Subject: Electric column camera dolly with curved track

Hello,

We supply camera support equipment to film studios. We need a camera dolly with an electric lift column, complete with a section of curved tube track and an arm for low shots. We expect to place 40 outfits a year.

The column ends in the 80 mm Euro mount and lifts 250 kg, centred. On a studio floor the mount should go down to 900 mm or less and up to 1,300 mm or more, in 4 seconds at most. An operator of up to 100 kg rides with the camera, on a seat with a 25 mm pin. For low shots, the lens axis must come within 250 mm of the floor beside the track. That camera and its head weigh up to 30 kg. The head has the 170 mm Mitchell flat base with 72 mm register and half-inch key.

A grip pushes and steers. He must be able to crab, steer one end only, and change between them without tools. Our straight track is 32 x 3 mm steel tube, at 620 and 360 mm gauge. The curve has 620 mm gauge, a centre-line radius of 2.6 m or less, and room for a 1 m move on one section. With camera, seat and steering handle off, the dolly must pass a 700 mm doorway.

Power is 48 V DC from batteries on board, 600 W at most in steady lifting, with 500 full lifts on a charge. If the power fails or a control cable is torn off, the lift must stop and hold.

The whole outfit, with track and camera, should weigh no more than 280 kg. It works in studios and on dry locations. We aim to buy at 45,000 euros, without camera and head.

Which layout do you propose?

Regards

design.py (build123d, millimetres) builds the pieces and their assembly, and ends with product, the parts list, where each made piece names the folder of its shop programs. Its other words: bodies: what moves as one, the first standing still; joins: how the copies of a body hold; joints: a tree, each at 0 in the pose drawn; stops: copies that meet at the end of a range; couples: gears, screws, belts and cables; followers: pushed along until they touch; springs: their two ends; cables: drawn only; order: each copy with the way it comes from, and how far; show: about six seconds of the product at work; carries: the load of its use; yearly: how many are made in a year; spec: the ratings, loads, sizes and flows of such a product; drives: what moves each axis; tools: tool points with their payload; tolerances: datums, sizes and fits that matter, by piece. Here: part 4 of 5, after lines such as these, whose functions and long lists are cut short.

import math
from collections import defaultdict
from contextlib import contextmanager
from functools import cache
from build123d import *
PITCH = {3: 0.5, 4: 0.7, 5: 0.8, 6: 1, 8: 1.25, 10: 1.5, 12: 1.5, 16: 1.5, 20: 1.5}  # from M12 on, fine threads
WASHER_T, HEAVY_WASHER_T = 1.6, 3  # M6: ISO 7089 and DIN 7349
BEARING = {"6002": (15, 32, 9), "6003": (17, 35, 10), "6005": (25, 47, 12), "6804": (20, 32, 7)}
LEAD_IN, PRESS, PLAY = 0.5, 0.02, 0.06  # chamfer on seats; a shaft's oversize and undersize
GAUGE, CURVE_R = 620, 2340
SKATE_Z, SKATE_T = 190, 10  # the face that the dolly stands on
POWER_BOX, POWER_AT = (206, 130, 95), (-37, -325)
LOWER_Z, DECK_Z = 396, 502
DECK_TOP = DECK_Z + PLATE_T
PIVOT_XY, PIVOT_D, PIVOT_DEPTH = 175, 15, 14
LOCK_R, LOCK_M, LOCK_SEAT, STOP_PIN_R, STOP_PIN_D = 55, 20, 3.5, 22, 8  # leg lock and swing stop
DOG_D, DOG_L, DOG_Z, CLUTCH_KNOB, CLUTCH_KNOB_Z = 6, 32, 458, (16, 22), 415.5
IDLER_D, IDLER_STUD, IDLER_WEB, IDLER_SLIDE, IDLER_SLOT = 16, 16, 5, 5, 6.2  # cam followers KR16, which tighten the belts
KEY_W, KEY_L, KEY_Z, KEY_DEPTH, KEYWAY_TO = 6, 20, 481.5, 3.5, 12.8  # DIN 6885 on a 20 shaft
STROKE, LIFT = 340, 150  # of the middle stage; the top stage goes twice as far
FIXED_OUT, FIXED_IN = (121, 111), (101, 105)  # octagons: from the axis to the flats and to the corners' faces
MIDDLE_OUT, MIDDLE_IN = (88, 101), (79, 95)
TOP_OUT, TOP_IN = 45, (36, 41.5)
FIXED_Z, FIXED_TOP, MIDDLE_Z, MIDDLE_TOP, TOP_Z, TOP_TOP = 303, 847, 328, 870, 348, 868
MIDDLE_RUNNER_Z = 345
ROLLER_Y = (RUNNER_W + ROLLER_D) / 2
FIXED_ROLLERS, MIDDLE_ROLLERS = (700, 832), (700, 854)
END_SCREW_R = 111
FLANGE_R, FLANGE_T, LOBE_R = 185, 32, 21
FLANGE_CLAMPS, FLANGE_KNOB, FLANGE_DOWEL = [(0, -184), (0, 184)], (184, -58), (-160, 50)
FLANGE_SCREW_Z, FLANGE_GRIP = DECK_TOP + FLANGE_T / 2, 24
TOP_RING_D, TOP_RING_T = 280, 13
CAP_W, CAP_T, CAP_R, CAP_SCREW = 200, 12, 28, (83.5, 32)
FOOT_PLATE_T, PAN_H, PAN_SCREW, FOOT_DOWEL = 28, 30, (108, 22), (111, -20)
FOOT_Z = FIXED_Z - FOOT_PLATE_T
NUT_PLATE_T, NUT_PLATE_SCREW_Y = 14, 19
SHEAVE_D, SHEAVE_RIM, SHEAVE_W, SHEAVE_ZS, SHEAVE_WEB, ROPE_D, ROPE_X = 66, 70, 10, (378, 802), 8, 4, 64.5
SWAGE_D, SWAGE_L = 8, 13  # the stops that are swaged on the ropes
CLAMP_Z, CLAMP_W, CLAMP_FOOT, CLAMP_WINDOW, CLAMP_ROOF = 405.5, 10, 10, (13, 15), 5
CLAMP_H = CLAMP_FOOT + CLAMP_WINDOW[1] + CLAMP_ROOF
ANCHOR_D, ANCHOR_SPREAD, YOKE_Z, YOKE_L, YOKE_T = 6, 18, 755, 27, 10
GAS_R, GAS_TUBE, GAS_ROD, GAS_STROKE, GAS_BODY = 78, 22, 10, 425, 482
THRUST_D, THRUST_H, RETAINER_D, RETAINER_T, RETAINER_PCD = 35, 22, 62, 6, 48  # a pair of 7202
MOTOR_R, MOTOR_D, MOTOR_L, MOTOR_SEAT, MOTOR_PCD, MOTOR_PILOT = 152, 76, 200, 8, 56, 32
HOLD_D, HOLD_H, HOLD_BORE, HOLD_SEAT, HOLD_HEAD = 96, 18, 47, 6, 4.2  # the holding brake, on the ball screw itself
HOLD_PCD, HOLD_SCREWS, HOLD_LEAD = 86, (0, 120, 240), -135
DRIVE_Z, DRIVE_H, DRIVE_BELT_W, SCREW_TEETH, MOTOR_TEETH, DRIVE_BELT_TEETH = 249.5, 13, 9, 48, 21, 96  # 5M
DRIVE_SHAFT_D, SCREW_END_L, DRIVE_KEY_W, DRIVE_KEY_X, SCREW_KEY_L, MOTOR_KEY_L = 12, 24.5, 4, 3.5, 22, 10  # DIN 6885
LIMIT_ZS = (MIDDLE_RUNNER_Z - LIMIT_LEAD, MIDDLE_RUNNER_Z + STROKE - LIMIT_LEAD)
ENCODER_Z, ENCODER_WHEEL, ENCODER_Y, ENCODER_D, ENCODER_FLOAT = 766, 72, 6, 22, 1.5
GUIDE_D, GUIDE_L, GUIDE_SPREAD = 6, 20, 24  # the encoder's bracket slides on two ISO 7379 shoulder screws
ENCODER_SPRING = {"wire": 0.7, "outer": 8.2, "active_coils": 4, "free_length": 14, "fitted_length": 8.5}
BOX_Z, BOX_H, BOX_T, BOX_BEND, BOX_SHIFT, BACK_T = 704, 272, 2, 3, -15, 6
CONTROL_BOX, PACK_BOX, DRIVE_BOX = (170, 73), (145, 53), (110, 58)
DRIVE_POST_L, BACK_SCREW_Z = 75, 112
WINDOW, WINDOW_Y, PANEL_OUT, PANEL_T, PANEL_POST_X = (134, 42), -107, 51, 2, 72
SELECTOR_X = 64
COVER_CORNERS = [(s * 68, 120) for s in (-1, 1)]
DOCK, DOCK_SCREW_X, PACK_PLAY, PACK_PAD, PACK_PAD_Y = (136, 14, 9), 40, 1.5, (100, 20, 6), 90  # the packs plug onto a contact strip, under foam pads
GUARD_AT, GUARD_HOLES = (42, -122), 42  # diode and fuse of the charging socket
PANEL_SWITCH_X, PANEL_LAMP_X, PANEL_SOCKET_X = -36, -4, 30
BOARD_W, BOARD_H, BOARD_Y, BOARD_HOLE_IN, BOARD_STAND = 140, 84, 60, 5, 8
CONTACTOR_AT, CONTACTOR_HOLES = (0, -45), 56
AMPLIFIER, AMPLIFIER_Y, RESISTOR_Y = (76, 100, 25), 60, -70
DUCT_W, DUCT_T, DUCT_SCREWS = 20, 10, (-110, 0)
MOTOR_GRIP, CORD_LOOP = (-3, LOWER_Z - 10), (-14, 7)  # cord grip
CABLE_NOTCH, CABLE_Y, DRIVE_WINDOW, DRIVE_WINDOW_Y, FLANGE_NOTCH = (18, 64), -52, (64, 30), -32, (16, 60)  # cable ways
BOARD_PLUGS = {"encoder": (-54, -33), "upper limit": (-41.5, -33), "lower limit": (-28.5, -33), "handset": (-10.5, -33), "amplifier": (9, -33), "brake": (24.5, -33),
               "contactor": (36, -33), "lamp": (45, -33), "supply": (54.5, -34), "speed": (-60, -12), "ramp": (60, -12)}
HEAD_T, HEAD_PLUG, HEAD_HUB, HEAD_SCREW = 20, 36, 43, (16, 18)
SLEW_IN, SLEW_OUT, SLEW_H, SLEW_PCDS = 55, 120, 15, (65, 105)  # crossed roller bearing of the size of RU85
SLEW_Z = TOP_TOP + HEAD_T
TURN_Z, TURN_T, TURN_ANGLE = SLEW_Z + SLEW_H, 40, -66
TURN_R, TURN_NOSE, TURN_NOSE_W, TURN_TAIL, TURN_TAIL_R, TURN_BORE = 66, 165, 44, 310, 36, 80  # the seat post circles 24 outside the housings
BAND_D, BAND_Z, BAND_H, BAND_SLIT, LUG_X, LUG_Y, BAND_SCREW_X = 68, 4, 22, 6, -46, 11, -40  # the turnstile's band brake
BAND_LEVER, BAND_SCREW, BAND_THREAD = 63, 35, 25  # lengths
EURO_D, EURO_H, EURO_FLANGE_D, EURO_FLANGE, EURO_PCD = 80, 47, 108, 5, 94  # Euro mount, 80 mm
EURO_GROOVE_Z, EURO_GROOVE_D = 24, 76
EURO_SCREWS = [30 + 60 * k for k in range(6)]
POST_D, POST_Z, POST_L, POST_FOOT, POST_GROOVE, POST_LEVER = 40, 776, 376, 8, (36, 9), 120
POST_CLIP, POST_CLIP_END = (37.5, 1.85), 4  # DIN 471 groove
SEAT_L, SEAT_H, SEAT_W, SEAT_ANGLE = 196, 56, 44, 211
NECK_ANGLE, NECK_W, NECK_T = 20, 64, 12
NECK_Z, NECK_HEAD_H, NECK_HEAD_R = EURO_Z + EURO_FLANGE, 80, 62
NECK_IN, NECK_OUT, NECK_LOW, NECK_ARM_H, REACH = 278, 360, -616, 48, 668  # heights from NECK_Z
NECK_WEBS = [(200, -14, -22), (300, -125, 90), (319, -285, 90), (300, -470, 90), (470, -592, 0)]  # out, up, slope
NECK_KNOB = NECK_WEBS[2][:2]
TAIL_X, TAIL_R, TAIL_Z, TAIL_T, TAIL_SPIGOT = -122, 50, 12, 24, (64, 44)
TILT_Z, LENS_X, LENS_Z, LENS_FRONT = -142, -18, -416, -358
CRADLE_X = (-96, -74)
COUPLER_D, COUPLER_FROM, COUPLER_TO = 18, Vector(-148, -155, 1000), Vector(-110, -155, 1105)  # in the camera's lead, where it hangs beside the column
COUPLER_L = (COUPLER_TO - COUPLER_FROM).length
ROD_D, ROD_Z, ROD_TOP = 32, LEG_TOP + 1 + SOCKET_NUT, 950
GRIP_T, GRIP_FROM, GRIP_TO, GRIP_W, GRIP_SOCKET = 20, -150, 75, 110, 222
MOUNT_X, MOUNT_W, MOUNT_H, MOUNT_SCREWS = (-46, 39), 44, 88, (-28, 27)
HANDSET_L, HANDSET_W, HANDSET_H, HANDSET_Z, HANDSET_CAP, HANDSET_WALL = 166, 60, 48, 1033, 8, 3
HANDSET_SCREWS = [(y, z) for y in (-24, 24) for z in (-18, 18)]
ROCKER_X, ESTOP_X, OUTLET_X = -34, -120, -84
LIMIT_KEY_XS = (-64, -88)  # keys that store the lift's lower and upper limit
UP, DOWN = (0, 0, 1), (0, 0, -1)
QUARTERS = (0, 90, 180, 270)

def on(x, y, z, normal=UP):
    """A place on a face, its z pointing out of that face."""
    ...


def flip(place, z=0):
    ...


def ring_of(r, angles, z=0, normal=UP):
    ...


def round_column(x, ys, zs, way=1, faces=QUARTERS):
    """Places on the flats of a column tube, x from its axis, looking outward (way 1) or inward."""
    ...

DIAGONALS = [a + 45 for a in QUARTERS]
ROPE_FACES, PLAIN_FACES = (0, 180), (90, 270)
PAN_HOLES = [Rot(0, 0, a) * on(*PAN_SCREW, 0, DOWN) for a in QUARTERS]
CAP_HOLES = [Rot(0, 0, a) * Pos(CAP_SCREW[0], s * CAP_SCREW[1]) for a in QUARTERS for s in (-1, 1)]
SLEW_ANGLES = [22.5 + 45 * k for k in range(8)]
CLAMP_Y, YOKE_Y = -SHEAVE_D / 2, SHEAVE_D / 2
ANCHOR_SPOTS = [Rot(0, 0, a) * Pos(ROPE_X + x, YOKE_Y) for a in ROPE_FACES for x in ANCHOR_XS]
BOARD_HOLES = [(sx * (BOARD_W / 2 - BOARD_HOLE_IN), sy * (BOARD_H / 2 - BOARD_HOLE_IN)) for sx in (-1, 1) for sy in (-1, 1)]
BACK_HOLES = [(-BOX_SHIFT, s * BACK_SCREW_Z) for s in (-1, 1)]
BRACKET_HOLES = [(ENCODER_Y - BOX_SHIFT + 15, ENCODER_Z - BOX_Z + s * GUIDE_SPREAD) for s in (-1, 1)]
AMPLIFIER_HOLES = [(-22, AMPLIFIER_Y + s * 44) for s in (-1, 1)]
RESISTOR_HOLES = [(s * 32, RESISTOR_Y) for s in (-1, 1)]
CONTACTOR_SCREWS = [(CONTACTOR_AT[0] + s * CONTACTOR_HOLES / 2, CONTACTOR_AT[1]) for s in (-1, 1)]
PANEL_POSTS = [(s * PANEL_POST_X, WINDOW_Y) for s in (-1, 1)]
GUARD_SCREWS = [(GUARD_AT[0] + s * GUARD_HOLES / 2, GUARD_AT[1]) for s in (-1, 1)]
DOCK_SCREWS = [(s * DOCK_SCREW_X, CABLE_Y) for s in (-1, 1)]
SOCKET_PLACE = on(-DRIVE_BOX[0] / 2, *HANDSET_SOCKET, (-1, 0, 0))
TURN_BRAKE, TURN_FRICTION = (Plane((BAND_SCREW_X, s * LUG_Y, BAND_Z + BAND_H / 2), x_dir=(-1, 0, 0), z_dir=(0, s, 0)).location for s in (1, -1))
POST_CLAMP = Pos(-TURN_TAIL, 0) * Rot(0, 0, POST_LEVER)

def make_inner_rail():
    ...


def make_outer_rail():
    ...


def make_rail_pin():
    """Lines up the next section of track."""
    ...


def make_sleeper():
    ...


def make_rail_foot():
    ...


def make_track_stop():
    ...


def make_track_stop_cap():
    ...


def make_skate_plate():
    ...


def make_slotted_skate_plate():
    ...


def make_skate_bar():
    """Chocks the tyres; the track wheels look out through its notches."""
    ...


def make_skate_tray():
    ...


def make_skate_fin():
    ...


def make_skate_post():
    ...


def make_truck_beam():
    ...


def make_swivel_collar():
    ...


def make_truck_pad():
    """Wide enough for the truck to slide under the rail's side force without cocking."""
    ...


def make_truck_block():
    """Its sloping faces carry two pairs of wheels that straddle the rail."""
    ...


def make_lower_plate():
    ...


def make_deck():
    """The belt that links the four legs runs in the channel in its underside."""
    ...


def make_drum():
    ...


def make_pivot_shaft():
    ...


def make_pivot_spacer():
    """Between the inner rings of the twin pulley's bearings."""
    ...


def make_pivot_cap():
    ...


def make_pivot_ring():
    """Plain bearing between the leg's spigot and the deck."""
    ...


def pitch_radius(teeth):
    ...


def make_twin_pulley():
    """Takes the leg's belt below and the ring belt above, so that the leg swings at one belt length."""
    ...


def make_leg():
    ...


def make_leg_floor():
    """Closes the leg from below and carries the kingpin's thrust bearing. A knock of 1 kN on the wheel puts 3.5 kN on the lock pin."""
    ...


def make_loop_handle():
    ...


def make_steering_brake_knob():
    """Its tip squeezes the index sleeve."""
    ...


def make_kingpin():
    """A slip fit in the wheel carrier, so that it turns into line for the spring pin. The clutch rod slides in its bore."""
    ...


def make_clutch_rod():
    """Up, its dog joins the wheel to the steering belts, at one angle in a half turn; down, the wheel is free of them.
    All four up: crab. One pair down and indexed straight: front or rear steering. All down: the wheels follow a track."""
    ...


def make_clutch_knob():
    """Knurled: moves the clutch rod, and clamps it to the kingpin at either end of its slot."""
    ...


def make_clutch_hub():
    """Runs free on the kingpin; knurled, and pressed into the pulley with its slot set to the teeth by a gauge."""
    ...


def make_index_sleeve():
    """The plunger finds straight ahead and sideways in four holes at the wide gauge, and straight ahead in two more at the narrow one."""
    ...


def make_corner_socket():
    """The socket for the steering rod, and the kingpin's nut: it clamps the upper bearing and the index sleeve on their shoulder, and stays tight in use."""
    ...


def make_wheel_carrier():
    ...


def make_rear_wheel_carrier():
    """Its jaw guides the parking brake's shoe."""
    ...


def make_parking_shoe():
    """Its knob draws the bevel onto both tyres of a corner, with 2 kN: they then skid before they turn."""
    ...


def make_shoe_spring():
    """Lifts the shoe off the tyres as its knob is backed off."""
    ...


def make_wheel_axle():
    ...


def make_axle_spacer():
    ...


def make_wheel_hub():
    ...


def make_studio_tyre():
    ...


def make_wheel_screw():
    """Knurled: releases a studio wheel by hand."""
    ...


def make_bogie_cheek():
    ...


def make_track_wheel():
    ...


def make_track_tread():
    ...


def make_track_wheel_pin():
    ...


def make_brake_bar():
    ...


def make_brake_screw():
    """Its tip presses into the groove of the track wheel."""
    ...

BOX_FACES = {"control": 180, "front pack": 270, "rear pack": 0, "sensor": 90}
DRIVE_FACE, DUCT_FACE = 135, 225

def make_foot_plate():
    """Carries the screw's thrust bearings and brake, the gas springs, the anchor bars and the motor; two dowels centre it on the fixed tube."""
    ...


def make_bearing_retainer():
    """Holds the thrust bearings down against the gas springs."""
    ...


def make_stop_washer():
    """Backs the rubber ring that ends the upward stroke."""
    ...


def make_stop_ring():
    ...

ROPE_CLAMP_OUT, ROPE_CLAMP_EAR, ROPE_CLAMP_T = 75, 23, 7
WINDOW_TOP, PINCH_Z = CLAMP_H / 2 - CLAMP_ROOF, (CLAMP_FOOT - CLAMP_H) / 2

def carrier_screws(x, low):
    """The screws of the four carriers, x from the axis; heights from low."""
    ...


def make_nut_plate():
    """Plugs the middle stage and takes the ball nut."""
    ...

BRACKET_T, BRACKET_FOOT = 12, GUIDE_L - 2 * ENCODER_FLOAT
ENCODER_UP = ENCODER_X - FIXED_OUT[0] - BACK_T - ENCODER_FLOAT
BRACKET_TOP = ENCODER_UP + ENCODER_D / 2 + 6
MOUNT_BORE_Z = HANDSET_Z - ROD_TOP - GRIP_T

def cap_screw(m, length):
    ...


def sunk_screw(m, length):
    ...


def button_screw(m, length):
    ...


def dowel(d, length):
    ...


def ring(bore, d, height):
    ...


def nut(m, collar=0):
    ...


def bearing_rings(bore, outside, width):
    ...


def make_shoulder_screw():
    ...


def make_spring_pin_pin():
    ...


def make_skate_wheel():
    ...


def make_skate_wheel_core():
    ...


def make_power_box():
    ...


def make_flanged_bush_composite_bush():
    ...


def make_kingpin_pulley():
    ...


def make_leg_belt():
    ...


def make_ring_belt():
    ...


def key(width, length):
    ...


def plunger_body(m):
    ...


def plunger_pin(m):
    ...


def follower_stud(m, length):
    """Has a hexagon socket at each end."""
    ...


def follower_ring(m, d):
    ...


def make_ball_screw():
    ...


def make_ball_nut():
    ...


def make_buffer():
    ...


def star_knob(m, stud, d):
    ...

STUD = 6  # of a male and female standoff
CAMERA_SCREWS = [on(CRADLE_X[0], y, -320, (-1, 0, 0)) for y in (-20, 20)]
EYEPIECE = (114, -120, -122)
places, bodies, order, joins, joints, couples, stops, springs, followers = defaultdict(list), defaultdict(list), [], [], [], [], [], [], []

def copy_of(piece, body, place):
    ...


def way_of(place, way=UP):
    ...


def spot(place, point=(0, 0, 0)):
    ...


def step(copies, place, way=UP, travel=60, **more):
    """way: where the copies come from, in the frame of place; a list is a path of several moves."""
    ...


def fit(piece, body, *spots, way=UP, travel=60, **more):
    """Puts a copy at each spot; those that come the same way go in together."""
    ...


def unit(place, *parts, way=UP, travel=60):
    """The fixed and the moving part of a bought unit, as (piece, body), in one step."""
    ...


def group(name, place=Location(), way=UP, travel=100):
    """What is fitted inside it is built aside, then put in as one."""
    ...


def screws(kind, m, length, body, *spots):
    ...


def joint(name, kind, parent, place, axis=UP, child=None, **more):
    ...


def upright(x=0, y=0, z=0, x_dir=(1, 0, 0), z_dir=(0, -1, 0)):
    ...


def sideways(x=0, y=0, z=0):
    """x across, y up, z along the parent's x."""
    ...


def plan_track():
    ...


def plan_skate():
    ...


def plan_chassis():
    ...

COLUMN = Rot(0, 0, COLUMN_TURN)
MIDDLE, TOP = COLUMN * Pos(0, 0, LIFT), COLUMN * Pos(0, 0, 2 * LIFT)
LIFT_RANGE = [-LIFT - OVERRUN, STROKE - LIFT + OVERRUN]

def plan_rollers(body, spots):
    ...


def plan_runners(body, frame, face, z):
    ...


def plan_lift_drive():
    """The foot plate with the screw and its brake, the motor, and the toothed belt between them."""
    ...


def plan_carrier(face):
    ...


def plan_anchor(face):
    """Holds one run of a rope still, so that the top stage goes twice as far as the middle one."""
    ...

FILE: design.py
def plan_top_stage():
    """Its ropes are rigged on the bench."""
    with group("top stage", travel=800):
        fit("Top tube", "top stage", TOP * Pos(0, 0, TOP_Z))
        plan_runners("top stage", TOP, TOP_OUT, TOP_Z)
        for face in ROPE_FACES:
            at = TOP * Rot(0, 0, face) * Pos(0, CLAMP_Y, CLAMP_Z + CLAMP_H / 2)
            fit("Rope clamp", "top stage", at, way=(1, 0, 0))
            screws("Cap", 5, 16, "top stage", *[at * on(TOP_OUT + ROPE_CLAMP_T, 0, s * ROPE_CLAMP_EAR, (1, 0, 0)) for s in (-1, 1)])
            fit("Rope stop", "top stage", at * Pos(ROPE_X, 0, WINDOW_TOP - SWAGE_L), way=(0, -1, 0), travel=20)
            plan_carrier(face)
            plan_anchor(face)
            screws("Set", 6, 8, "top stage", at * on(ROPE_X + ROPE_D / 2 + 8, 0, PINCH_Z, (1, 0, 0)))
    fit("Lock nut M6", "chassis", *[flip(COLUMN * at, FOOT_Z) for at in ANCHOR_SPOTS], travel=25)


def plan_middle_stage():
    for face in PLAIN_FACES:
        plan_carrier(face)
    with group("middle tube", travel=700):
        fit("Middle tube", "middle stage", MIDDLE * Pos(0, 0, MIDDLE_Z))
        plan_runners("middle stage", MIDDLE, MIDDLE_OUT[0], MIDDLE_RUNNER_Z)
    screws("Countersunk", 6, 25, "middle stage", *[MIDDLE * hole for hole in carrier_screws(MIDDLE_OUT[0], 0)])
    screws("Countersunk", 6, 20, "middle stage", *[MIDDLE * hole for hole in round_column(MIDDLE_OUT[0], (-NUT_PLATE_SCREW_Y, NUT_PLATE_SCREW_Y), [MIDDLE_Z + NUT_PLATE_T / 2 + 1])])

def plan_fixed_tube():
    with group("fixed tube", travel=950):
        fit("Fixed tube", "chassis", COLUMN * Pos(0, 0, FIXED_Z))
        plan_rollers("chassis", [COLUMN * hole for hole in round_column(FIXED_IN[0], (-ROLLER_Y, ROLLER_Y), FIXED_ROLLERS, -1)])
        fit("Column flange", "chassis", Pos(0, 0, DECK_TOP), way=DOWN, travel=280)
        for hole in round_column(FIXED_OUT[0] + FLANGE_GRIP, [0], [FLANGE_SCREW_Z]):
            fit("Cap screw M10x40", "chassis", COLUMN * hole, travel=90)
        for piece, hole in zip(("Lower limit switch", "Limit switch"), round_column(FIXED_OUT[0], [0], LIMIT_ZS, faces=[BOX_FACES["sensor"]])):
            fit(piece, "chassis", COLUMN * hole)
    screws("Cap", 8, 35, "chassis", *[COLUMN * hole for hole in ring_of(END_SCREW_R, QUARTERS, FOOT_Z + 9, DOWN)])
    fit("Belt pan", "chassis", COLUMN * Pos(0, 0, FOOT_Z - PAN_H), way=DOWN)
    screws("Cap", 5, 35, "chassis", *[COLUMN * Pos(0, 0, FOOT_Z - PAN_H + 6) * hole for hole in PAN_HOLES])
    fit("Top ring", "chassis", COLUMN * Pos(0, 0, FIXED_TOP), travel=400)
    screws("Countersunk", 8, 30, "chassis", *[COLUMN * hole for hole in ring_of(END_SCREW_R, QUARTERS, FIXED_TOP + TOP_RING_T)])
    fit("Middle cap", "middle stage", MIDDLE * Pos(0, 0, MIDDLE_TOP), travel=200)
    screws("Countersunk", 5, 25, "middle stage", *[MIDDLE * Pos(0, 0, MIDDLE_TOP + CAP_T) * hole for hole in CAP_HOLES])
    screws("Countersunk", 6, 20, "middle stage", *[MIDDLE * hole for hole in ring_of(GAS_R, DIAGONALS, MIDDLE_TOP + CAP_T)])


def box_frame(face, out=FIXED_OUT[0]):
    return COLUMN * Rot(0, 0, face) * sideways(out, BOX_SHIFT, BOX_Z)


BOXES = {name: box_frame(face) for name, face in BOX_FACES.items()} | {"drive": box_frame(DRIVE_FACE, FIXED_OUT[1] + DRIVE_POST_L)}


def plan_housings():
    def open_box(name, back, depth):
        inside = BOXES[name] * Pos(0, 0, BACK_T)
        with group(f"{name} back", inside):
            fit(back, "chassis", BOXES[name])
            fit(f"Standoff M6x{depth - BOX_T - BACK_T}", "chassis", inside)
            screws("Countersunk", 6, 16, "chassis", flip(BOXES[name]))
        screws("Countersunk", 6, 16, "chassis", *[inside * Pos(*xy) for xy in BACK_HOLES])
        return inside

    for name in ("front pack", "rear pack"):
        inside = open_box(name, "Pack back plate", PACK_BOX[1])
        fit("Pack dock", "chassis", inside * Pos(0, CABLE_Y))
        screws("Cap", 4, 8, "chassis", *[inside * Pos(*xy, 3) for xy in DOCK_SCREWS])
        fit("Battery pack", "chassis", inside)
    inside = open_box("sensor", "Sensor back plate", PACK_BOX[1])
    wheel = inside * sideways(ENCODER_Y - BOX_SHIFT, ENCODER_Z - BOX_Z, ENCODER_FLOAT + ENCODER_UP)
    saddle = inside * sideways(BRACKET_HOLES[0][0] - BRACKET_T / 2, ENCODER_Z - BOX_Z, ENCODER_FLOAT)
    body = joint("encoder slide", "slide", "chassis", inside * Pos(BRACKET_HOLES[0][0], ENCODER_Z - BOX_Z, GUIDE_L / 2), range=[-ENCODER_FLOAT, ENCODER_FLOAT])
    with group("encoder", inside):
        fit("Encoder bracket", body, saddle)
        unit(wheel, ("Encoder", body), ("Encoder wheel", joint("measuring wheel", "hinge", body, wheel)), way=DOWN)
        tyre = fit("Encoder tyre", "measuring wheel", wheel, in_place="opened")
        screws("Set", 4, 6, body, saddle * on(0, BRACKET_TOP, BRACKET_T / 2, (0, 1, 0)))
    for xy in BRACKET_HOLES:
        head = inside * Pos(*xy, GUIDE_L)
        foot = head * Pos(0, 0, -ENCODER_SPRING["fitted_length"])
        springs.append({"copy": fit("Encoder spring", "chassis", foot), "from": [body, spot(foot)], "to": ["chassis", spot(head)]})
        fit("Guide screw", "chassis", inside * Pos(*xy))
    followers.append({"joint": body, "between": [tyre, "Runner-6"], "toward": -1})
    couples.append({"follows": "measuring wheel", "drive": "lift", "between": [tyre, "Runner-6"], "friction": True})
    for _, y in BACK_HOLES:
        screws("Set", 6, 20, "chassis", BOXES["drive"] * Pos(-BOX_SHIFT, y, 14 - DRIVE_POST_L))
        fit("Drive post", "chassis", BOXES["drive"] * Pos(-BOX_SHIFT, y, -DRIVE_POST_L))
    inside = open_box("drive", "Drive back plate", DRIVE_BOX[1])
    fit("Servo amplifier", "chassis", inside * Pos(0, AMPLIFIER_Y))
    fit("Braking resistor", "chassis", inside * Pos(0, RESISTOR_Y))
    screws("Cap", 4, 8, "chassis", *[inside * Pos(*xy, 3) for xy in AMPLIFIER_HOLES + RESISTOR_HOLES])
    inside = open_box("control", "Control back plate", CONTROL_BOX[1])
    fit("Standoff M3x8", "chassis", *[inside * Pos(x, y + BOARD_Y) for x, y in BOARD_HOLES])
    fit("Control board", "chassis", inside * Pos(0, BOARD_Y, BOARD_STAND))
    screws("Button", 3, 6, "chassis", *[inside * Pos(x, y + BOARD_Y, BOARD_STAND + 1.6) for x, y in BOARD_HOLES])
    fit("Contactor", "chassis", inside * Pos(*CONTACTOR_AT))
    fit("Charge guard", "chassis", inside * Pos(*GUARD_AT))
    screws("Cap", 4, 8, "chassis", *[inside * Pos(*xy, 3) for xy in CONTACTOR_SCREWS + GUARD_SCREWS])
    fit(f"Standoff M4x{CONTROL_BOX[1] - BOX_T - BACK_T}", "chassis", *[inside * Pos(*xy) for xy in COVER_CORNERS])
    fit(f"Standoff M4x{PANEL_OUT - BACK_T}", "chassis", *[inside * Pos(*xy) for xy in PANEL_POSTS])
    face = BOXES["control"] * Pos(0, WINDOW_Y, PANEL_OUT)
    with group("switch panel", face):
        panel = fit("Switch panel", "chassis", face)
        joins.append([fit("Main switch", "chassis", face * Pos(PANEL_SWITCH_X, 3, PANEL_T) * Rot(0, 0, 90)), panel, "snap"])
        for piece, x in (("Power lamp", PANEL_LAMP_X), ("Charging socket", PANEL_SOCKET_X)):
            panel_mount(piece, "chassis", face * Pos(x, 3, PANEL_T), PANEL_T)
    screws("Button", 4, 8, "chassis", *[BOXES["control"] * Pos(*xy, PANEL_OUT + PANEL_T) for xy in PANEL_POSTS])
    duct = COLUMN * Rot(0, 0, DUCT_FACE) * sideways(FIXED_OUT[1], 0, BOX_Z)
    fit("Cable duct", "chassis", duct)
    screws("Button", 5, 16, "chassis", *[duct * Pos(0, y, DUCT_T) for y in DUCT_SCREWS])
    fit("Cable clip", "chassis", duct * Pos(0, BACK_SCREW_Z + 10))
    screws("Cap", 5, 16, "chassis", duct * Pos(0, BACK_SCREW_Z + 10, DUCT_T))
    grip = COLUMN * Rot(0, 0, DRIVE_FACE) * sideways(FIXED_OUT[1], *MOTOR_GRIP)
    fit("Motor cord grip", "chassis", grip)
    screws("Button", 5, 8, "chassis", grip * Pos(0, 0, 2.5))
    for name, at in BOXES.items():
        piece, (_, depth) = {"control": ("Control cover", CONTROL_BOX), "drive": ("Drive cover", DRIVE_BOX)}.get(name, ("Pack cover", PACK_BOX))
        with group(f"{name} cover", at):
            lid = fit(piece, "chassis", at)
            for side in (-1, 1) * ("pack" in name):
                joins.append([fit("Pack pad", "chassis", flip(at * Pos(0, side * PACK_PAD_Y), depth - BOX_T)), lid, "glue"])
            for side in (-1, 1) * (name == "control"):
                panel_mount("Selector", "chassis", at * Pos(side * SELECTOR_X, 0, depth), BOX_T)
            if name == "drive":
                panel_mount("Handset socket", "chassis", at * SOCKET_PLACE, BOX_T)
        fit("Cover screw", "chassis", at * Pos(0, 0, depth))
    screws("Button", 4, 8, "chassis", *[BOXES["control"] * Pos(*xy, CONTROL_BOX[1]) for xy in COVER_CORNERS])


def panel_mount(piece, body, at, wall):
    fit(piece, body, at)
    fit(f"Panel nut M{PANEL_THREADS[piece]}", body, flip(at, -wall), travel=35)


def plan_column():
    joint("lift", "slide", "chassis", Pos(0, 0, MIDDLE_TOP + LIFT), child="middle stage", range=LIFT_RANGE)
    joint("top stage", "slide", "middle stage", Pos(0, 0, TOP_TOP + 2 * LIFT), range=LIFT_RANGE)
    couples.append({"follows": "top stage", "drive": "lift", "ratio": 1, "cable": True})
    stops.append({"joint": "lift", "at": LIFT_RANGE[1], "between": ["Ball nut-1", "Stop ring-1"]})
    with group("column", travel=400):
        plan_lift_drive()
        for at in ring_of(GAS_R, DIAGONALS):
            step([copy_of("Gas spring rod", "chassis", COLUMN * at * Pos(0, 0, FIXED_Z)), copy_of("Gas spring tube", "middle stage", MIDDLE * at * Pos(0, 0, MIDDLE_TOP))], COLUMN, travel=260)
        plan_top_stage()
        plan_middle_stage()
        plan_fixed_tube()
        plan_housings()
    fit("Clamp screw", "chassis", *[Pos(*xy, DECK_TOP + FLANGE_T) for xy in FLANGE_CLAMPS], travel=70)
    fit("Star knob M10", "chassis", Pos(*FLANGE_KNOB, DECK_TOP + FLANGE_T), travel=70)


TURNSTILE = Pos(0, 0, TURN_Z + 2 * LIFT) * Rot(0, 0, TURN_ANGLE)
NECK = Pos(0, 0, NECK_Z + 2 * LIFT) * Rot(0, 0, NECK_ANGLE)
HEAD = NECK * Pos(REACH, 0, NECK_LOW) * Rot(0, 0, -NECK_ANGLE)
COUPLER = on(*COUPLER_FROM, COUPLER_TO - COUPLER_FROM)
LIFTED = {"lift": LIFT_RANGE[1]}  # the hanging camera swings clear of the legs only with the column raised


def plan_turnstile():
    slew = TURNSTILE * Pos(0, 0, -SLEW_H)
    post = TURNSTILE * Pos(-TURN_TAIL, 0, POST_Z - TURN_Z)
    arm = post * Rot(0, 0, SEAT_ANGLE - TURN_ANGLE) * Pos(0, 0, POST_FOOT)
    block = fit("Head block", "top stage", TOP * Pos(0, 0, TOP_TOP))
    screws("Countersunk", 6, 20, "top stage", *[TOP * hole for hole in round_column(TOP_OUT, (-HEAD_SCREW[0], HEAD_SCREW[0]), [TOP_TOP - HEAD_SCREW[1]])])
    with group("turnstile"):
        fit("Turnstile", "turnstile", TURNSTILE)
        step([copy_of("Slewing ring inner", "top stage", TOP * Pos(0, 0, SLEW_Z)), copy_of("Slewing ring outer", "turnstile", slew)], slew, DOWN)
        screws("Cap", 5, 20, "turnstile", *[slew * hole for hole in ring_of(SLEW_PCDS[1] / 2, SLEW_ANGLES, 5.4, DOWN)])
        with group("seat", way=DOWN, travel=POST_L + 20):
            tube = fit("Seat post", "turnstile", post)
            fit("Seat arm", "seat arm", arm, travel=380)
            lever = fit("Clamping lever M8x20", "seat arm", arm * upright(-POST_GROOVE[0] / 2 - 20, 0, SEAT_H / 2, UP, (-1, 0, 0)))
        fit("Clamping lever M8x20", "turnstile", TURNSTILE * POST_CLAMP * upright((POST_D - PLAY) / 2 + 20, 0, TURN_T / 2, UP, (1, 0, 0)))
        fit("Circlip 40", "turnstile", post * Pos(0, 0, POST_L - POST_CLIP_END - POST_CLIP[1]), in_place="opened")
    fit("Cap screw M5x20", "top stage", *[TOP * hole for hole in ring_of(SLEW_PCDS[0] / 2, SLEW_ANGLES, TURN_Z - 5.4)], travel=70)
    band = fit("Brake band", "turnstile", TURNSTILE * Pos(0, 0, BAND_Z))
    fit(f"Set screw M8x{BAND_SCREW}", "turnstile", TURNSTILE * TURN_FRICTION * Pos(0, 0, BAND_SCREW), travel=70)
    fit(f"Clamping lever M8x{BAND_LEVER}", "turnstile", TURNSTILE * TURN_BRAKE * Pos(0, 0, BAND_LEVER), travel=70)
    joint("turnstile", "hinge", "top stage", TURNSTILE, holds_by=[band, block], after=LIFTED)
    fit("Euro mount", "turnstile", TURNSTILE * Pos(0, 0, TURN_T))
    screws("Countersunk", 5, 16, "turnstile", *[TURNSTILE * hole for hole in ring_of(EURO_PCD / 2, EURO_SCREWS, TURN_T + EURO_FLANGE)])
    joint("seat arm", "hinge", "turnstile", arm, holds_by=[lever, tube])


def plan_gooseneck():
    with group("gooseneck"):
        head = fit("Gooseneck head", "turnstile", NECK)
        far = fit("Gooseneck side", "turnstile", NECK * upright(0, NECK_W / 2), way=DOWN)
        webs = fit("Gooseneck web", "turnstile", *[NECK * upright(x, NECK_W / 2 - NECK_T, z) * Rot(0, 0, slope) for x, z, slope in NECK_WEBS])
        near = fit("Gooseneck side", "turnstile", NECK * upright(0, NECK_T - NECK_W / 2))
        base = fit("Mitchell ring", "turnstile", NECK * Pos(REACH, 0, NECK_LOW), way=(1, 0, 0))
        joins.extend([side, other, "weld"] for side in (far, near) for other in (head, base, *webs))
        joins.append([fit("Gooseneck tail", "turnstile", NECK * Pos(0, 0, TAIL_Z), way=(-1, 0, 0)), head, "weld"])
        spigot = NECK * Pos(TAIL_X, 0, TAIL_Z + TAIL_T)
        fit("Tail spigot", "turnstile", spigot)
        screws("Cap", 10, 30, "turnstile", flip(spigot, 11 - TAIL_T))
        fit("Clamping lever M8x12", "turnstile", spigot * Pos(0, 0, TAIL_SPIGOT[1]))
        fit("Star knob M8", "turnstile", NECK * upright(NECK_KNOB[0], -NECK_W / 2, NECK_KNOB[1]))
    fit("Clamping lever M10x25", "turnstile", NECK * upright(0, EURO_GROOVE_D / 2 + 25, EURO_GROOVE_Z - EURO_FLANGE, UP, (0, 1, 0)))
    joint("pan", "hinge", "turnstile", HEAD, holds_by=["Head base-1", "Head body-1"], after={**LIFTED, "turnstile": -NECK_ANGLE})
    joint("tilt", "hinge", "pan", HEAD * Pos(0, 0, TILT_Z), (1, 0, 0), range=TILT_RANGE, holds_by=["Head body-1", "Head cradle-1"], after=LIFTED)
    unit(HEAD, ("Head base", "turnstile"), ("Head body", "pan"), ("Head cradle", "tilt"), way=DOWN, travel=180)
    fit("Head tie-down cup", "turnstile", HEAD * Pos(0, 0, NECK_ARM_H), travel=130)
    fit("Head tie-down knob", "turnstile", HEAD * Pos(0, 0, NECK_ARM_H + 77))
    with group("camera", way=(0, -1, 0), travel=320):
        camera = fit("Camera", "tilt", HEAD)
        joins.append([fit("Lens ring", "tilt", HEAD * upright(LENS_X, LENS_FRONT + 24, LENS_Z)), camera, "press"])
        joins.append([fit("Eyecup", "tilt", HEAD * Pos(EYEPIECE)), camera, "press"])
    screws("Cap", 10, 35, "tilt", *[HEAD * hole for hole in CAMERA_SCREWS])
    hanging = joint("lead coupler", "ball", "chassis", COUPLER * Pos(0, 0, COUPLER_L), slack=True)
    fit("Lead coupler", hanging, COUPLER, way=tuple(way_of(COUPLER.inverse(), (0, -1, 0))))


ROD = Pos(-GAUGE / 2, GAUGE / 2, 0)
HANDSET = ROD * Pos(MOUNT_X[0] - HANDSET_CAP, 0, HANDSET_Z)
HANDSET_PLUG = BOXES["drive"] * SOCKET_PLACE * Pos(0, 0, 3)


def plan_steering_rod():
    # The rod is free of its socket after 55 mm; the range lifts it clear of all else
    body = joint("steering rod", "slide", "rear left steering", ROD * Pos(0, 0, ROD_Z), range=[0, 750], loose=True)
    with group("steering rod", travel=70):
        rod = fit("Steering rod", body, ROD * Pos(0, 0, ROD_Z))
        joins.append([fit("Steering grip", body, ROD * Pos(0, 0, ROD_TOP)), rod, "weld"])
        mount = ROD * Pos(0, 0, ROD_TOP + GRIP_T)
        fit("Handset mount", body, mount)
        screws("Cap", 6, 25, body, *[ROD * on(x, 0, ROD_TOP + 7, DOWN) for x in MOUNT_SCREWS])
        with group("handset", way=(-1, 0, 0)):
            case = fit("Handset case", body, HANDSET)
            joins.append([fit("Lift rocker", body, HANDSET * Pos(ROCKER_X, 0, HANDSET_H / 2)), case, "snap"])
            joins.append([fit("Cord bush", body, HANDSET * on(OUTLET_X, 0, -HANDSET_H / 2 - 12, (-1, 0, 0)), travel=20), case, "snap"])
            for piece, m, x in (*[("Limit key", 12, x) for x in LIMIT_KEY_XS], ("Emergency stop", 16, ESTOP_X)):
                button = HANDSET * on(x, HANDSET_W / 2, 0, (0, 1, 0))
                fit(piece, body, button)
                fit(f"Panel nut M{m}", body, flip(button, -HANDSET_WALL), way=[(0, 0, 23), way_of(flip(button).inverse(), (-HANDSET_L - x - 24, 0, 0))])
            for piece, end in (("Handset root cap", HANDSET * sideways()), ("Handset end cap", HANDSET * upright(-HANDSET_L, 0, 0, (0, 1, 0), (-1, 0, 0)))):
                joins.extend([insert, case, "press"] for insert in fit("Insert M3", body, *[end * Pos(*yz) for yz in HANDSET_SCREWS], travel=15))
                fit(piece, body, end)
                screws("Countersunk", 3, 12, body, *[end * Pos(*yz, HANDSET_CAP) for yz in HANDSET_SCREWS])
        fit("Handset lever", body, mount * upright(-6, (PLAY - 20) / 2 - 20, MOUNT_BORE_Z, (1, 0, -2)))
    fit("Handset plug", "chassis", HANDSET_PLUG, travel=30)


PANEL_THREADS = {"Power lamp": 10, "Selector": 10, "Charging socket": 16, "Handset socket": 16}
TILT_RANGE = [-41.7, 102.7]  # until the camera meets the head

plan_track()
plan_skate()
joint("off skate", "slide", "skate", Pos(0, 0, SKATE_Z), child="chassis", range=[0, 150], loose=True)
with group("chassis", travel=200):
    plan_chassis()
plan_column()
plan_turnstile()
plan_gooseneck()
plan_steering_rod()


# ================================================================ ropes and cables
# Rails: 48 V, 12 A (23 A peak), from the two packs in series through the 15 A breaker; 24 V, 1.2 A and 5 V, 0.3 A from the board's converters.
# Lift motor: breaker, contactor, amplifier, 2 x 1.5 mm2 with the tachometer's pair; the amplifier's shunt feeds the braking resistor.
# Brake (24 V, 0.83 A) and contactor coil (24 V, 0.13 A): a transistor each on the board, both fed through the handset's stop switch (NC),
# so that pressing it, or a broken or unplugged handset cable, cuts the drive and closes the brake.
# Board inputs: absolute encoder (5 V, SSI), two end switches (24 V, PNP), speed and ramp selectors, the handset's rocker and two limit keys (5 V),
# and the amplifier's speed signal. If that and the encoder disagree, as with a broken belt or a slipping wheel, the brake closes.
# Board outputs: set value, direction and enable to the amplifier, whose own inhibit inputs take the end switches too; the power lamp.
# The runner leaves the upper switch (normally open) and reaches the lower one (normally closed): each is high while the lift may go its way, so a broken lead stops it.
# No two headers on the board are alike. The charging socket has sunk sleeves, and reaches the packs through a 5 A fuse and a blocking diode.
# The rocker is hold-to-run. Holding a limit key stores the present height as the lower or upper limit, and holding both clears them; they are kept
# with the power off. With the gooseneck on, the lower one is set before the camera is hung. The lift creeps over the last 20 mm to any limit.
# The camera has its own 24 V block battery on the skate.
cables = []


def via(place, point, way=None, body="chassis"):
    return body, Vector(spot(place, point)), way and Vector(way_of(place, way))


def cable(d, finish, *points):
    """Where a point has no direction, the cable runs through it as its neighbours lead."""
    through = []
    for k, (body, point, way) in enumerate(points):
        way = way or (points[k + 1][1] - point).normalized() + (point - points[k - 1][1]).normalized()
        through.append([body, [round(v, 1) for v in point], [round(v, 3) for v in way.normalized()]])
    cables.append({"d": d, "finish": finish, "through": through})


def plan_ropes():
    """Compacted 8 x 19 steel rope, 15 kN: from its stop in the clamp over the upper sheave, through the yoke, and under the lower sheave back to the clamp.
    At full payload each carries 1.48 kN, a tenth of that and a ninth of what its stops hold."""
    low, high = (z + LIFT for z in SHEAVE_ZS)
    clamp = CLAMP_Z + CLAMP_H / 2 + 2 * LIFT
    for a in ROPE_FACES:
        cable(ROPE_D, "bright steel", *[via(COLUMN * Rot(0, 0, a), (ROPE_X, y, z), way, body) for body, y, z, way in (
            ("top stage", CLAMP_Y, clamp + WINDOW_TOP - SWAGE_L, UP), ("middle stage", CLAMP_Y, high, UP), ("middle stage", 0, high + SHEAVE_D / 2, (0, 1, 0)), ("middle stage", YOKE_Y, high, DOWN),
            ("chassis", YOKE_Y, YOKE_Z + YOKE_T / 2, DOWN), ("middle stage", YOKE_Y, low, DOWN), ("middle stage", 0, low - SHEAVE_D / 2, (0, -1, 0)),
            ("middle stage", CLAMP_Y, low, UP), ("top stage", CLAMP_Y, clamp + PINCH_Z + CLAMP_FOOT / 2, UP))])


WORLD, BLACK_CABLE, GREY_CABLE = Location(), "black rubber", "grey plastic"
CONTROL, DRIVE, SENSOR = BOXES["control"], BOXES["drive"], BOXES["sensor"]
SIDEWAYS, UPWARD = (1, 0, 0), (0, 1, 0)  # in a housing


def on_corner(face):
    """On a corner face of the fixed tube: x across, y up, z outward."""
    return COLUMN * Rot(0, 0, face) * sideways(FIXED_OUT[1], 0, BOX_Z)


def to_board(plug, high=40):
    """The last stretch of a cable: over the board and down into its plug."""
    x, y = BOARD_PLUGS[plug]
    low = BOARD_STAND + BACK_T + 1.6
    return via(CONTROL, (x, y + BOARD_Y - 14, high), UPWARD), via(CONTROL, (x, y + BOARD_Y, high - 14), DOWN), via(CONTROL, (x, y + BOARD_Y, low), DOWN)


def into_control(y, plug, high=40):
    """Through the notch on the control housing's drive side, and on to the board."""
    x = BOARD_PLUGS[plug][0]
    return via(CONTROL, (-73, y, 0), UP), via(CONTROL, (-73, y, high - 16), UP), via(CONTROL, (-57, y + 3, high), (3, 1, 0)), *[via(CONTROL, (x - 10, -22, high), (3, 2, 0))] * (x > -15), *to_board(plug, high)


def plan_wiring():
    front, rear, behind = BOXES["front pack"], BOXES["rear pack"], on_corner(DRIVE_FACE)
    switch_back = PANEL_OUT + PANEL_T - 24
    cable(6, BLACK_CABLE, via(rear, (-60, CABLE_Y, BACK_T), DOWN), via(on_corner(315), (0, CABLE_Y, 5), (-1, 0, 0)), via(on_corner(315), (-35, CABLE_Y, 4), (-1, 0, 0)), via(front, (66, CABLE_Y, BACK_T), UP))
    cable(6, BLACK_CABLE, via(front, (-60, CABLE_Y, BACK_T), DOWN), via(on_corner(DUCT_FACE), (10, CABLE_Y, 3.8), (-1, 0, 0)), via(on_corner(DUCT_FACE), (-25, CABLE_Y, 3.8), (-1, 0, 0)),
          via(CONTROL, (72, CABLE_Y, 3), UP), via(CONTROL, (62, CABLE_Y - 18, 24), (-1, -1, 0)), via(CONTROL, (10, -84, 20), (-1, 0, 0)), via(CONTROL, (PANEL_SWITCH_X + 11, -98, switch_back + 4), (-2, -1, 0.5)))
    guard = CONTROL * Pos(*GUARD_AT, BACK_T)
    cable(4, BLACK_CABLE, via(CONTROL, (PANEL_SOCKET_X, WINDOW_Y + 3, PANEL_OUT + PANEL_T - 16), DOWN), via(guard, (6, 0, 14), (1, -1, -1.5)))
    cable(4, BLACK_CABLE, via(guard, (-15, 0, 11), (-1, 0, 0)), via(CONTROL, (PANEL_SWITCH_X + 20, WINDOW_Y - 4, 14), (-1, 0, 0)), via(CONTROL, (PANEL_SWITCH_X + 6, WINDOW_Y - 4, switch_back), UP))
    cable(5, "red plastic", via(CONTROL, (PANEL_SWITCH_X, WINDOW_Y + 17.3, 38), UPWARD), via(CONTROL, (PANEL_SWITCH_X, -66, 38), UPWARD), via(CONTROL, (-21, -50, 38), SIDEWAYS))
    cable(6, "red plastic", via(CONTROL, (-21, -56, 28), (-1, 0, 0)), via(CONTROL, (-54, -66, 26), (-3, -1, 0)), via(CONTROL, (-73, -76, 3), DOWN), via(behind, (2, -64, 28), (-3, 2, 0)),
          via(DRIVE, (-8, -38, -20), UP), via(DRIVE, (-10, -34, 3), UP), via(DRIVE, (-13, -10, 26), UPWARD), via(DRIVE, (-13, 22, 24), UPWARD))
    cable(4, "white plastic", via(DRIVE, (38, 40, 22), SIDEWAYS), via(DRIVE, (50, 26, 30), (0, -1, 0.3)), via(DRIVE, (42, -52, 30), (-0.3, -1, -0.3)), via(DRIVE, (25, RESISTOR_Y, 17), (-1, -0.3, -0.3)))
    cable(4, GREY_CABLE, via(DRIVE, (14, 22, 22), (0, -1, 0)), via(DRIVE, (14, -8, 22), (0, -1, 0)), via(DRIVE, (14, -26, 3), DOWN), via(DRIVE, (12, -30, -30), DOWN),
          via(behind, (8, -32, 28), SIDEWAYS), *into_control(-34, "amplifier", 52))
    cable(3, "red plastic", via(CONTROL, (PANEL_SWITCH_X + 8, WINDOW_Y + 17.3, 44), UPWARD), via(CONTROL, (-10, -76, 42), SIDEWAYS), via(CONTROL, (30, -72, 40), (2, 1, 0)), via(CONTROL, (50, -40, 40), UPWARD), *to_board("supply"))
    cable(3, "blue plastic", via(CONTROL, (21, -36, 40), SIDEWAYS), via(CONTROL, (32, -24, 40), UPWARD), *to_board("contactor"))
    cable(2.5, "yellow plastic", via(CONTROL, (PANEL_LAMP_X, WINDOW_Y + 3, PANEL_OUT + PANEL_T - 20), DOWN), via(CONTROL, (6, -94, 22), (1, 1, 0)), via(CONTROL, (41, -60, 32), UPWARD), *to_board("lamp"))
    for side, plug in ((-1, "speed"), (1, "ramp")):  # each has a slack loop, so that the cover comes off far enough to unplug it
        loop = [via(CONTROL, (side * x, y, z), way) for x, y, z, way in ((74, 40, 46, UPWARD), (60, 104, 60, (-side, 0, 0)), (42, 70, 64, (0, -1, 0)), (42, 30, 60, (0, -1, 0)), (51, 18, 50, (side, 0, -1)))]
        cable(2.5, "white plastic", via(CONTROL, (side * SELECTOR_X, 0, CONTROL_BOX[1] - 22), DOWN), via(CONTROL, (side * 70, 10, 40), UPWARD), *loop, *to_board(plug))
    cable(4, BLACK_CABLE, via(DRIVE * SOCKET_PLACE, (0, 0, -14), DOWN), via(DRIVE, (-10, -28, 46), (2, 1, 0)), via(DRIVE, (20, -18, 46), SIDEWAYS), via(DRIVE, (33, -34, 46), (0, -1, 0)),
          via(DRIVE, (16, -50, 42), (-1, 0, -0.5)), via(DRIVE, (3, -42, 14), DOWN), via(DRIVE, (3, -42, -10), DOWN), via(behind, (-6, -72, 40), (0.3, -0.2, -1)), via(behind, (8, -74, 18), SIDEWAYS),
          *into_control(-67, "handset", 52))

    def from_sensor(y):
        return via(SENSOR, (66, y, 3), DOWN), via(behind, (-30, y, 6), SIDEWAYS), via(behind, (0, y, 16), (2, 0, 1))

    cable(3, GREY_CABLE, via(SENSOR, (ENCODER_Y - BOX_SHIFT + 38, ENCODER_Z - BOX_Z, BACK_T + ENCODER_FLOAT + ENCODER_UP), (1, -0.3, 0.3), "encoder slide"), via(SENSOR, (67, 48, 20), (0, -1, 0.3)), via(SENSOR, (66, -12, 20), (0, -1, 0)),
          *from_sensor(-27), *into_control(-27, "encoder"))
    cable(3, BLACK_CABLE, via(SENSOR, (-BOX_SHIFT, LIMIT_ZS[1] - BOX_Z, 0), UP), via(SENSOR, (40, -34, 26), (3, -1, 0)), *from_sensor(-42), *into_control(-42, "upper limit", 34))

    def up_the_column(x, out=7):
        """From under the chassis, through the well and the flange's notch."""
        return via(behind, (x, LOWER_Z - 14 - BOX_Z, out), UPWARD), via(behind, (x, DECK_TOP + FLANGE_T + 6 - BOX_Z, out), UPWARD)

    face = COLUMN * Rot(0, 0, BOX_FACES["sensor"])
    cable(3, BLACK_CABLE, via(face, (FIXED_OUT[0], 0, LIMIT_ZS[0]), SIDEWAYS), via(face, (FIXED_OUT[0] + 14, 22, LIMIT_ZS[0]), UPWARD), via(behind, (-40, 360 - BOX_Z, 10), (3, 1, -1)), *up_the_column(-26, 5),
          via(behind, (-24, -84, 8), UPWARD), via(behind, (0, -56, 16), (2, 0.5, 1)), *into_control(-50, "lower limit", 46))
    cable(7, BLACK_CABLE, via(WORLD, (MOTOR_R, -MOTOR_D / 2 + 1, 320), (0, -1, 0)), via(WORLD, (112, -128, 312)), via(WORLD, (44, -196, 312)), via(WORLD, (18, -236, 372)), via(WORLD, (-48, -232, 384)),
          via(WORLD, (-128, -196, 352)), via(WORLD, (-160, -120, 318)), via(WORLD, (-132, -20, 330)), *up_the_column(MOTOR_GRIP[0] + CORD_LOOP[0]), via(behind, (-22, -84, 12), UPWARD), via(behind, (-36, -44, 44), (0, 0.3, 1)),
          via(DRIVE, (-24, -36, 0), UP), via(DRIVE, (-26, -10, 26), UPWARD), via(DRIVE, (-26, 22, 24), UPWARD))
    lead = COLUMN * Rot(0, 0, HOLD_LEAD)
    cable(4, "#4f7d4a plastic", *[via(lead, (x, 0, FOOT_Z - 4), SIDEWAYS) for x in (HOLD_D / 2, FIXED_OUT[1] + 4)], via(WORLD, (8, -160, 286)),
          via(WORLD, (10, -206, 318)), via(WORLD, (-50, -240, 362)), via(WORLD, (-116, -222, 378)), via(WORLD, (-168, -150, 312)), via(WORLD, (-146, -50, 316)), *up_the_column(18),
          via(behind, (17, -92, 8), UPWARD), via(behind, (10, -62, 22), (0.5, 0.5, 1)), *into_control(-58, "brake", 58))


COIL_R, COIL_PITCH, COIL_TURNS, COIL_AT = 14, 12, 34, (-448, 310, 932)
SLACK_R, SLACK_PITCH, SLACK_QUARTERS, SLACK_AT = 50, 6.5, 7, (-82, POWER_AT[1], SKATE_Z + POWER_BOX[2] + 3)  # the camera lead's loose loops, on its battery


def plan_leads():
    body, (x, y, z) = "steering rod", COIL_AT
    cable(2.5, "red plastic", via(HANDSET, (ESTOP_X, HANDSET_W / 2 - 24, 0), (0, -1, 0), body), via(HANDSET, (ESTOP_X + 12, -6, 0), SIDEWAYS, body), via(HANDSET, (ROCKER_X - 18, 0, 12), SIDEWAYS, body))
    for key_x, y_end in zip(LIMIT_KEY_XS, (7, -7)):
        cable(2, "white plastic", via(HANDSET, (key_x, HANDSET_W / 2 - 18, 0), (0, -1, 0), body), via(HANDSET, (ROCKER_X - 14, y_end, HANDSET_H / 2 - 18), (1, 0, 1), body))
    coil = [via(Pos(x, y, z - COIL_PITCH * k / 4) * Rot(0, 0, 90 * k), (COIL_R, 0, 0), (0, math.tau * COIL_R, -COIL_PITCH), body) for k in range(4 * COIL_TURNS)]
    cable(4.5, BLACK_CABLE, via(HANDSET, (ROCKER_X, 0, HANDSET_H / 2 - 18), DOWN, body), via(HANDSET, (ROCKER_X - 22, 0, -HANDSET_H / 2 - 12), (-1, 0, 0), body),
          via(HANDSET, (OUTLET_X - 6, 0, -HANDSET_H / 2 - 12), (-1, 0, 0), body), via(WORLD, (-472, 310, 970), (0, 0, -1), body), via(WORLD, (x, y - COIL_R, z + 4), SIDEWAYS, body), *coil,
          via(WORLD, (-418, 300, 500)), via(WORLD, (-380, 240, 470)), via(WORLD, (-300, 190, 540)), via(WORLD, (-232, 168, 630)), via(HANDSET_PLUG, (0, 0, 37), DOWN))
    top = POWER_BOX[2] + SKATE_Z + 18
    slack = [via(Pos(SLACK_AT) * Rot(0, 0, 90 * (k + 1)), (SLACK_R, 0, SLACK_PITCH * k / 4), (0, math.tau * SLACK_R, SLACK_PITCH), "skate") for k in range(SLACK_QUARTERS + 1)]
    cable(6, "#9fae8c plastic", via(WORLD, (POWER_AT[0] + 60, POWER_AT[1] + 20, top), UP, "skate"), via(WORLD, (0, -290, 330), (-3, 2, 0), "skate"), via(WORLD, (-34, -273, 305), (-6, 1, -6), "skate"), *slack,
          via(WORLD, (-52, -284, 336), body="skate"), via(WORLD, (-110, -270, 380)), via(WORLD, (-150, -246, 480)),
          via(WORLD, (-206, -214, 590)), via(WORLD, (-224, -200, 700)), via(WORLD, (-212, -186, 800)), via(WORLD, (-180, -158, 920)), via(COUPLER, (0, 0, 0), UP, "lead coupler"))
    cable(6, BLACK_CABLE, via(COUPLER, (0, 0, COUPLER_L), UP, "lead coupler"),
          via(WORLD, (-70, -130, 1255), body="turnstile"), via(NECK, (-30, -50, 92), body="turnstile"), via(NECK, (70, 0, 88), SIDEWAYS, "turnstile"), via(NECK, (150, 0, 60), body="turnstile"),
          via(NECK, (335, 0, -50), body="turnstile"), via(NECK, (345, 0, -220), DOWN, "turnstile"), via(NECK, (380, 0, -350), body="turnstile"), via(NECK, (465, -10, -470), body="turnstile"),
          via(NECK, (505, -60, -580), body="turnstile"), via(HEAD, (-175, -80, -120), body="pan"), via(HEAD, (-200, -70, -340), body="tilt"), via(HEAD, (-155, -70, -400), SIDEWAYS, "tilt"))
    cable(6, "#b8402a plastic", *[via(HEAD, point, way, "tilt") for point, way in (((CRADLE_X[1], -100, -335), (-1, 0, 0)), ((-108, -100, -380), DOWN), ((-108, -98, -470), DOWN),
                                                                                  ((-150, -85, -525), (-1, 0, 0)), ((-182, -72, -495), UP), ((-155, -70, -470), SIDEWAYS))])


plan_ropes()
plan_wiring()
plan_leads()


# ================================================================ the assembly and the product
ALUMINIUM, STRONG, EXTRUDED, SHEET = "aluminium 6061-T6", "aluminium 7075-T6", "aluminium 6063-T6", "aluminium 5052-H32"
STEEL, TOUGH, STAINLESS, SPRING_WIRE = "mild steel S235", "alloy steel 42CrMo4", "stainless steel 303", "stainless steel 304"
BLACK, BLUE, BLUE_GREY, TRACK_GREY = "#1d1f20 paint", "#2f6fb5 paint", "#5c7482 paint", "#4c4841 paint"
BLACK_ANODISED, BLUE_ANODISED, DARK, HARD, SATIN, BRIGHT = "#1d1f20 anodised", "#2f6fb5 anodised", "#3a3e3d anodised", "#5b5c58 anodised", "#8d867b anodised", "aluminium"


def copies(shape, name):
    return [place * shape for place in places[name]]


def made(folder, material, finish, **more):
    return {"folder": folder, "material": material, "finish": finish, **more}


def bought(name, material, finish, grams, **more):
    return {"bought": name, "material": material, "finish": finish, "grams": grams, **more}

def thread(d, start, end, male=False, pitches=PITCH):
    return {"male": male, "d": d, "pitch": pitches.get(d, 1), "from": list(start), "to": list(end)}


def tapped_at(hole, m, depth):
    return thread(m, spot(hole), spot(hole, (0, 0, -depth)))


def pulley_thread(teeth):
    return thread(4, (DRIVE_KEY_X + DRIVE_KEY_W, 0, DRIVE_H / 2), (round(pitch_radius(teeth) - 2.6, 1), 0, DRIVE_H / 2))


def standoff_threads(m, length, stud=True):
    depth = min(2.2 * m, length - 1.5)
    return [thread(m, (0, 0, 0), (0, 0, -STUD if stud else depth), stud), thread(m, (0, 0, length), (0, 0, length - depth))]


if __name__ == "__main__":
    assembly = Compound(children=[
        *copies(make_sleeper(), "Sleeper"),  # Sleeper
        *copies(make_rail_foot(), "Rail foot"),  # Rail foot
        *copies(make_inner_rail(), "Inner rail"),  # Inner rail
        *copies(make_rail_pin(), "Rail pin"),  # Rail pin
        *copies(make_outer_rail(), "Outer rail"),  # Outer rail
        *copies(make_track_stop(), "Track stop"),  # Track stop
        *copies(make_track_stop_cap(), "Track stop cap"),  # Track stop cap
        *copies(cap_screw(6, 40), "Cap screw M6x40"),  # Cap screw M6x40
        *copies(make_skate_tray(), "Skate tray"),  # Skate tray
        *copies(make_skate_plate(), "Skate plate"),  # Skate plate
        *copies(make_slotted_skate_plate(), "Slotted skate plate"),  # Slotted skate plate
        *copies(make_skate_bar(), "Skate bar"),  # Skate bar
        *copies(make_skate_fin(), "Skate fin"),  # Skate fin
        *copies(make_skate_post(), "Skate post"),  # Skate post
        *copies(make_truck_beam(), "Truck beam"),  # Truck beam
        *copies(make_truck_block(), "Truck block"),  # Truck block
        *copies(make_skate_wheel_core(), "Skate wheel core"),  # Skate wheel core
        *copies(make_skate_wheel(), "Skate wheel"),  # Skate wheel
        *copies(cap_screw(8, 45), "Cap screw M8x45"),  # Cap screw M8x45
        *copies(make_swivel_collar(), "Swivel collar"),  # Swivel collar
        *copies(make_shoulder_screw(), "Shoulder screw"),  # Shoulder screw
        *copies(make_truck_pad(), "Truck pad"),  # Truck pad
        *copies(make_power_box(), "Camera power box"),  # Camera power box
        *copies(make_lower_plate(), "Lower plate"),  # Lower plate
        *copies(make_drum(), "Drum"),  # Drum
        *copies(cap_screw(6, 35), "Cap screw M6x35"),  # Cap screw M6x35
        *copies(dowel(8, 24), "Dowel 8x24"),  # Dowel 8x24
        *copies(make_leg_floor(), "Leg floor"),  # Leg floor
        *copies(make_flanged_bush_composite_bush(), "Flanged bush"),  # Flanged bush
        *copies(bearing_rings(*BEARING["6005"])[0], "Bearing 6005 inner"),  # Bearing 6005 inner
        *copies(bearing_rings(*BEARING["6005"])[1], "Bearing 6005 outer"),  # Bearing 6005 outer
        *copies(make_kingpin(), "Kingpin"),  # Kingpin
        *copies(make_clutch_rod(), "Clutch rod"),  # Clutch rod
        *copies(dowel(DOG_D, DOG_L), "Dowel 6x32"),  # Dowel 6x32
        *copies(make_clutch_knob(), "Clutch knob"),  # Clutch knob
        *copies(make_kingpin_pulley(), "Kingpin pulley"),  # Kingpin pulley
        *copies(make_clutch_hub(), "Clutch hub"),  # Clutch hub
        *copies(key(KEY_W, KEY_L), "Key 6x6x20"),  # Key 6x6x20
        *copies(make_index_sleeve(), "Index sleeve"),  # Index sleeve
        *copies(make_pivot_shaft(), "Pivot shaft"),  # Pivot shaft
        *copies(make_twin_pulley(), "Twin pulley"),  # Twin pulley
        *copies(bearing_rings(*BEARING["6002"])[0], "Bearing 6002 inner"),  # Bearing 6002 inner
        *copies(bearing_rings(*BEARING["6002"])[1], "Bearing 6002 outer"),  # Bearing 6002 outer
        *copies(make_pivot_spacer(), "Pivot spacer"),  # Pivot spacer
        *copies(ring(PIVOT_D + 0.1, 20, 1), "Shim ring"),  # Shim ring
        *copies(ring(6.4, 17, HEAVY_WASHER_T), "Heavy washer M6"),  # Heavy washer M6
        *copies(follower_stud(6, IDLER_STUD), "Belt idler stud"),  # Belt idler stud
        *copies(follower_ring(6, IDLER_D), "Belt idler"),  # Belt idler
        *copies(ring(6.4, 12, WASHER_T), "Washer M6"),  # Washer M6
        *copies(nut(6), "Nut M6"),  # Nut M6
        *copies(make_leg_belt(), "Leg belt"),  # Leg belt
        *copies(make_leg(), "Leg"),  # Leg
        *copies(cap_screw(6, 20), "Cap screw M6x20"),  # Cap screw M6x20
        *copies(button_screw(6, 20), "Button screw M6x20"),  # Button screw M6x20
        *copies(bearing_rings(*BEARING["6804"])[0], "Bearing 6804 inner"),  # Bearing 6804 inner
        *copies(bearing_rings(*BEARING["6804"])[1], "Bearing 6804 outer"),  # Bearing 6804 outer
        *copies(make_corner_socket(), "Corner socket"),  # Corner socket
        *copies(make_loop_handle(), "Loop handle"),  # Loop handle
        *copies(make_steering_brake_knob(), "Steering brake knob"),  # Steering brake knob
        *copies(plunger_body(12), "Index plunger body"),  # Index plunger body
        *copies(plunger_pin(12), "Index plunger knob"),  # Index plunger knob
        *copies(make_pivot_ring(), "Pivot ring"),  # Pivot ring
        *copies(make_wheel_carrier(), "Wheel carrier"),  # Wheel carrier
        *copies(make_rear_wheel_carrier(), "Rear wheel carrier"),  # Rear wheel carrier
        *copies(dowel(8, 70), "Dowel 8x70"),  # Dowel 8x70
        *copies(make_wheel_axle(), "Wheel axle"),  # Wheel axle
        *copies(make_axle_spacer(), "Axle spacer"),  # Axle spacer
        *copies(make_bogie_cheek(), "Bogie cheek"),  # Bogie cheek
        *copies(make_track_wheel(), "Track wheel"),  # Track wheel
        *copies(make_track_tread(), "Track tread"),  # Track tread
        *copies(make_track_wheel_pin(), "Track wheel pin"),  # Track wheel pin
        *copies(button_screw(8, 20), "Button screw M8x20"),  # Button screw M8x20
        *copies(make_brake_bar(), "Brake bar"),  # Brake bar
        *copies(cap_screw(4, 16), "Cap screw M4x16"),  # Cap screw M4x16
        *copies(make_brake_screw(), "Brake screw"),  # Brake screw
        *copies(make_wheel_hub(), "Wheel hub"),  # Wheel hub
        *copies(make_studio_tyre(), "Studio tyre"),  # Studio tyre
        *copies(bearing_rings(*BEARING["6003"])[0], "Bearing 6003 inner"),  # Bearing 6003 inner
        *copies(bearing_rings(*BEARING["6003"])[1], "Bearing 6003 outer"),  # Bearing 6003 outer
        *copies(make_wheel_screw(), "Wheel screw"),  # Wheel screw
        *copies(make_shoe_spring(), "Shoe spring"),  # Shoe spring
        *copies(make_parking_shoe(), "Parking shoe"),  # Parking shoe
        *copies(star_knob(8, 50, 40), "Parking knob"),  # Parking knob
        *copies(make_spring_pin_pin(), "Spring pin 8x50"),  # Spring pin 8x50
        *copies(sunk_screw(8, 30), "Countersunk screw M8x30"),  # Countersunk screw M8x30
        *copies(plunger_body(LOCK_M), "Leg lock body"),  # Leg lock body
        *copies(plunger_pin(LOCK_M), "Leg lock pin"),  # Leg lock pin
        *copies(make_ring_belt(), "Ring belt"),  # Ring belt
        *copies(make_deck(), "Deck"),  # Deck
        *copies(make_pivot_cap(), "Pivot cap"),  # Pivot cap
        *copies(sunk_screw(8, 25), "Countersunk screw M8x25"),  # Countersunk screw M8x25
        *copies(dowel(8, 40), "Dowel 8x40"),  # Dowel 8x40
        *copies(make_foot_plate(), "Foot plate"),  # Foot plate
        *copies(bearing_rings(15, THRUST_D, THRUST_H)[0], "Thrust bearing inner"),  # Thrust bearing inner
        *copies(bearing_rings(15, THRUST_D, THRUST_H)[1], "Thrust bearing outer"),  # Thrust bearing outer
        *copies(make_bearing_retainer(), "Bearing retainer"),  # Bearing retainer
        *copies(sunk_screw(5, 16), "Countersunk screw M5x16"),  # Countersunk screw M5x16
        *copies(make_buffer(), "Rubber buffer"),  # Rubber buffer
        *copies(make_ball_screw(), "Ball screw"),  # Ball screw
        *copies(make_ball_nut(), "Ball nut"),  # Ball nut
        *copies(make_nut_plate(), "Nut plate"),  # Nut plate
        *copies(make_stop_ring(), "Stop ring"),  # Stop ring
        *copies(make_stop_washer(), "Stop washer"),  # Stop washer
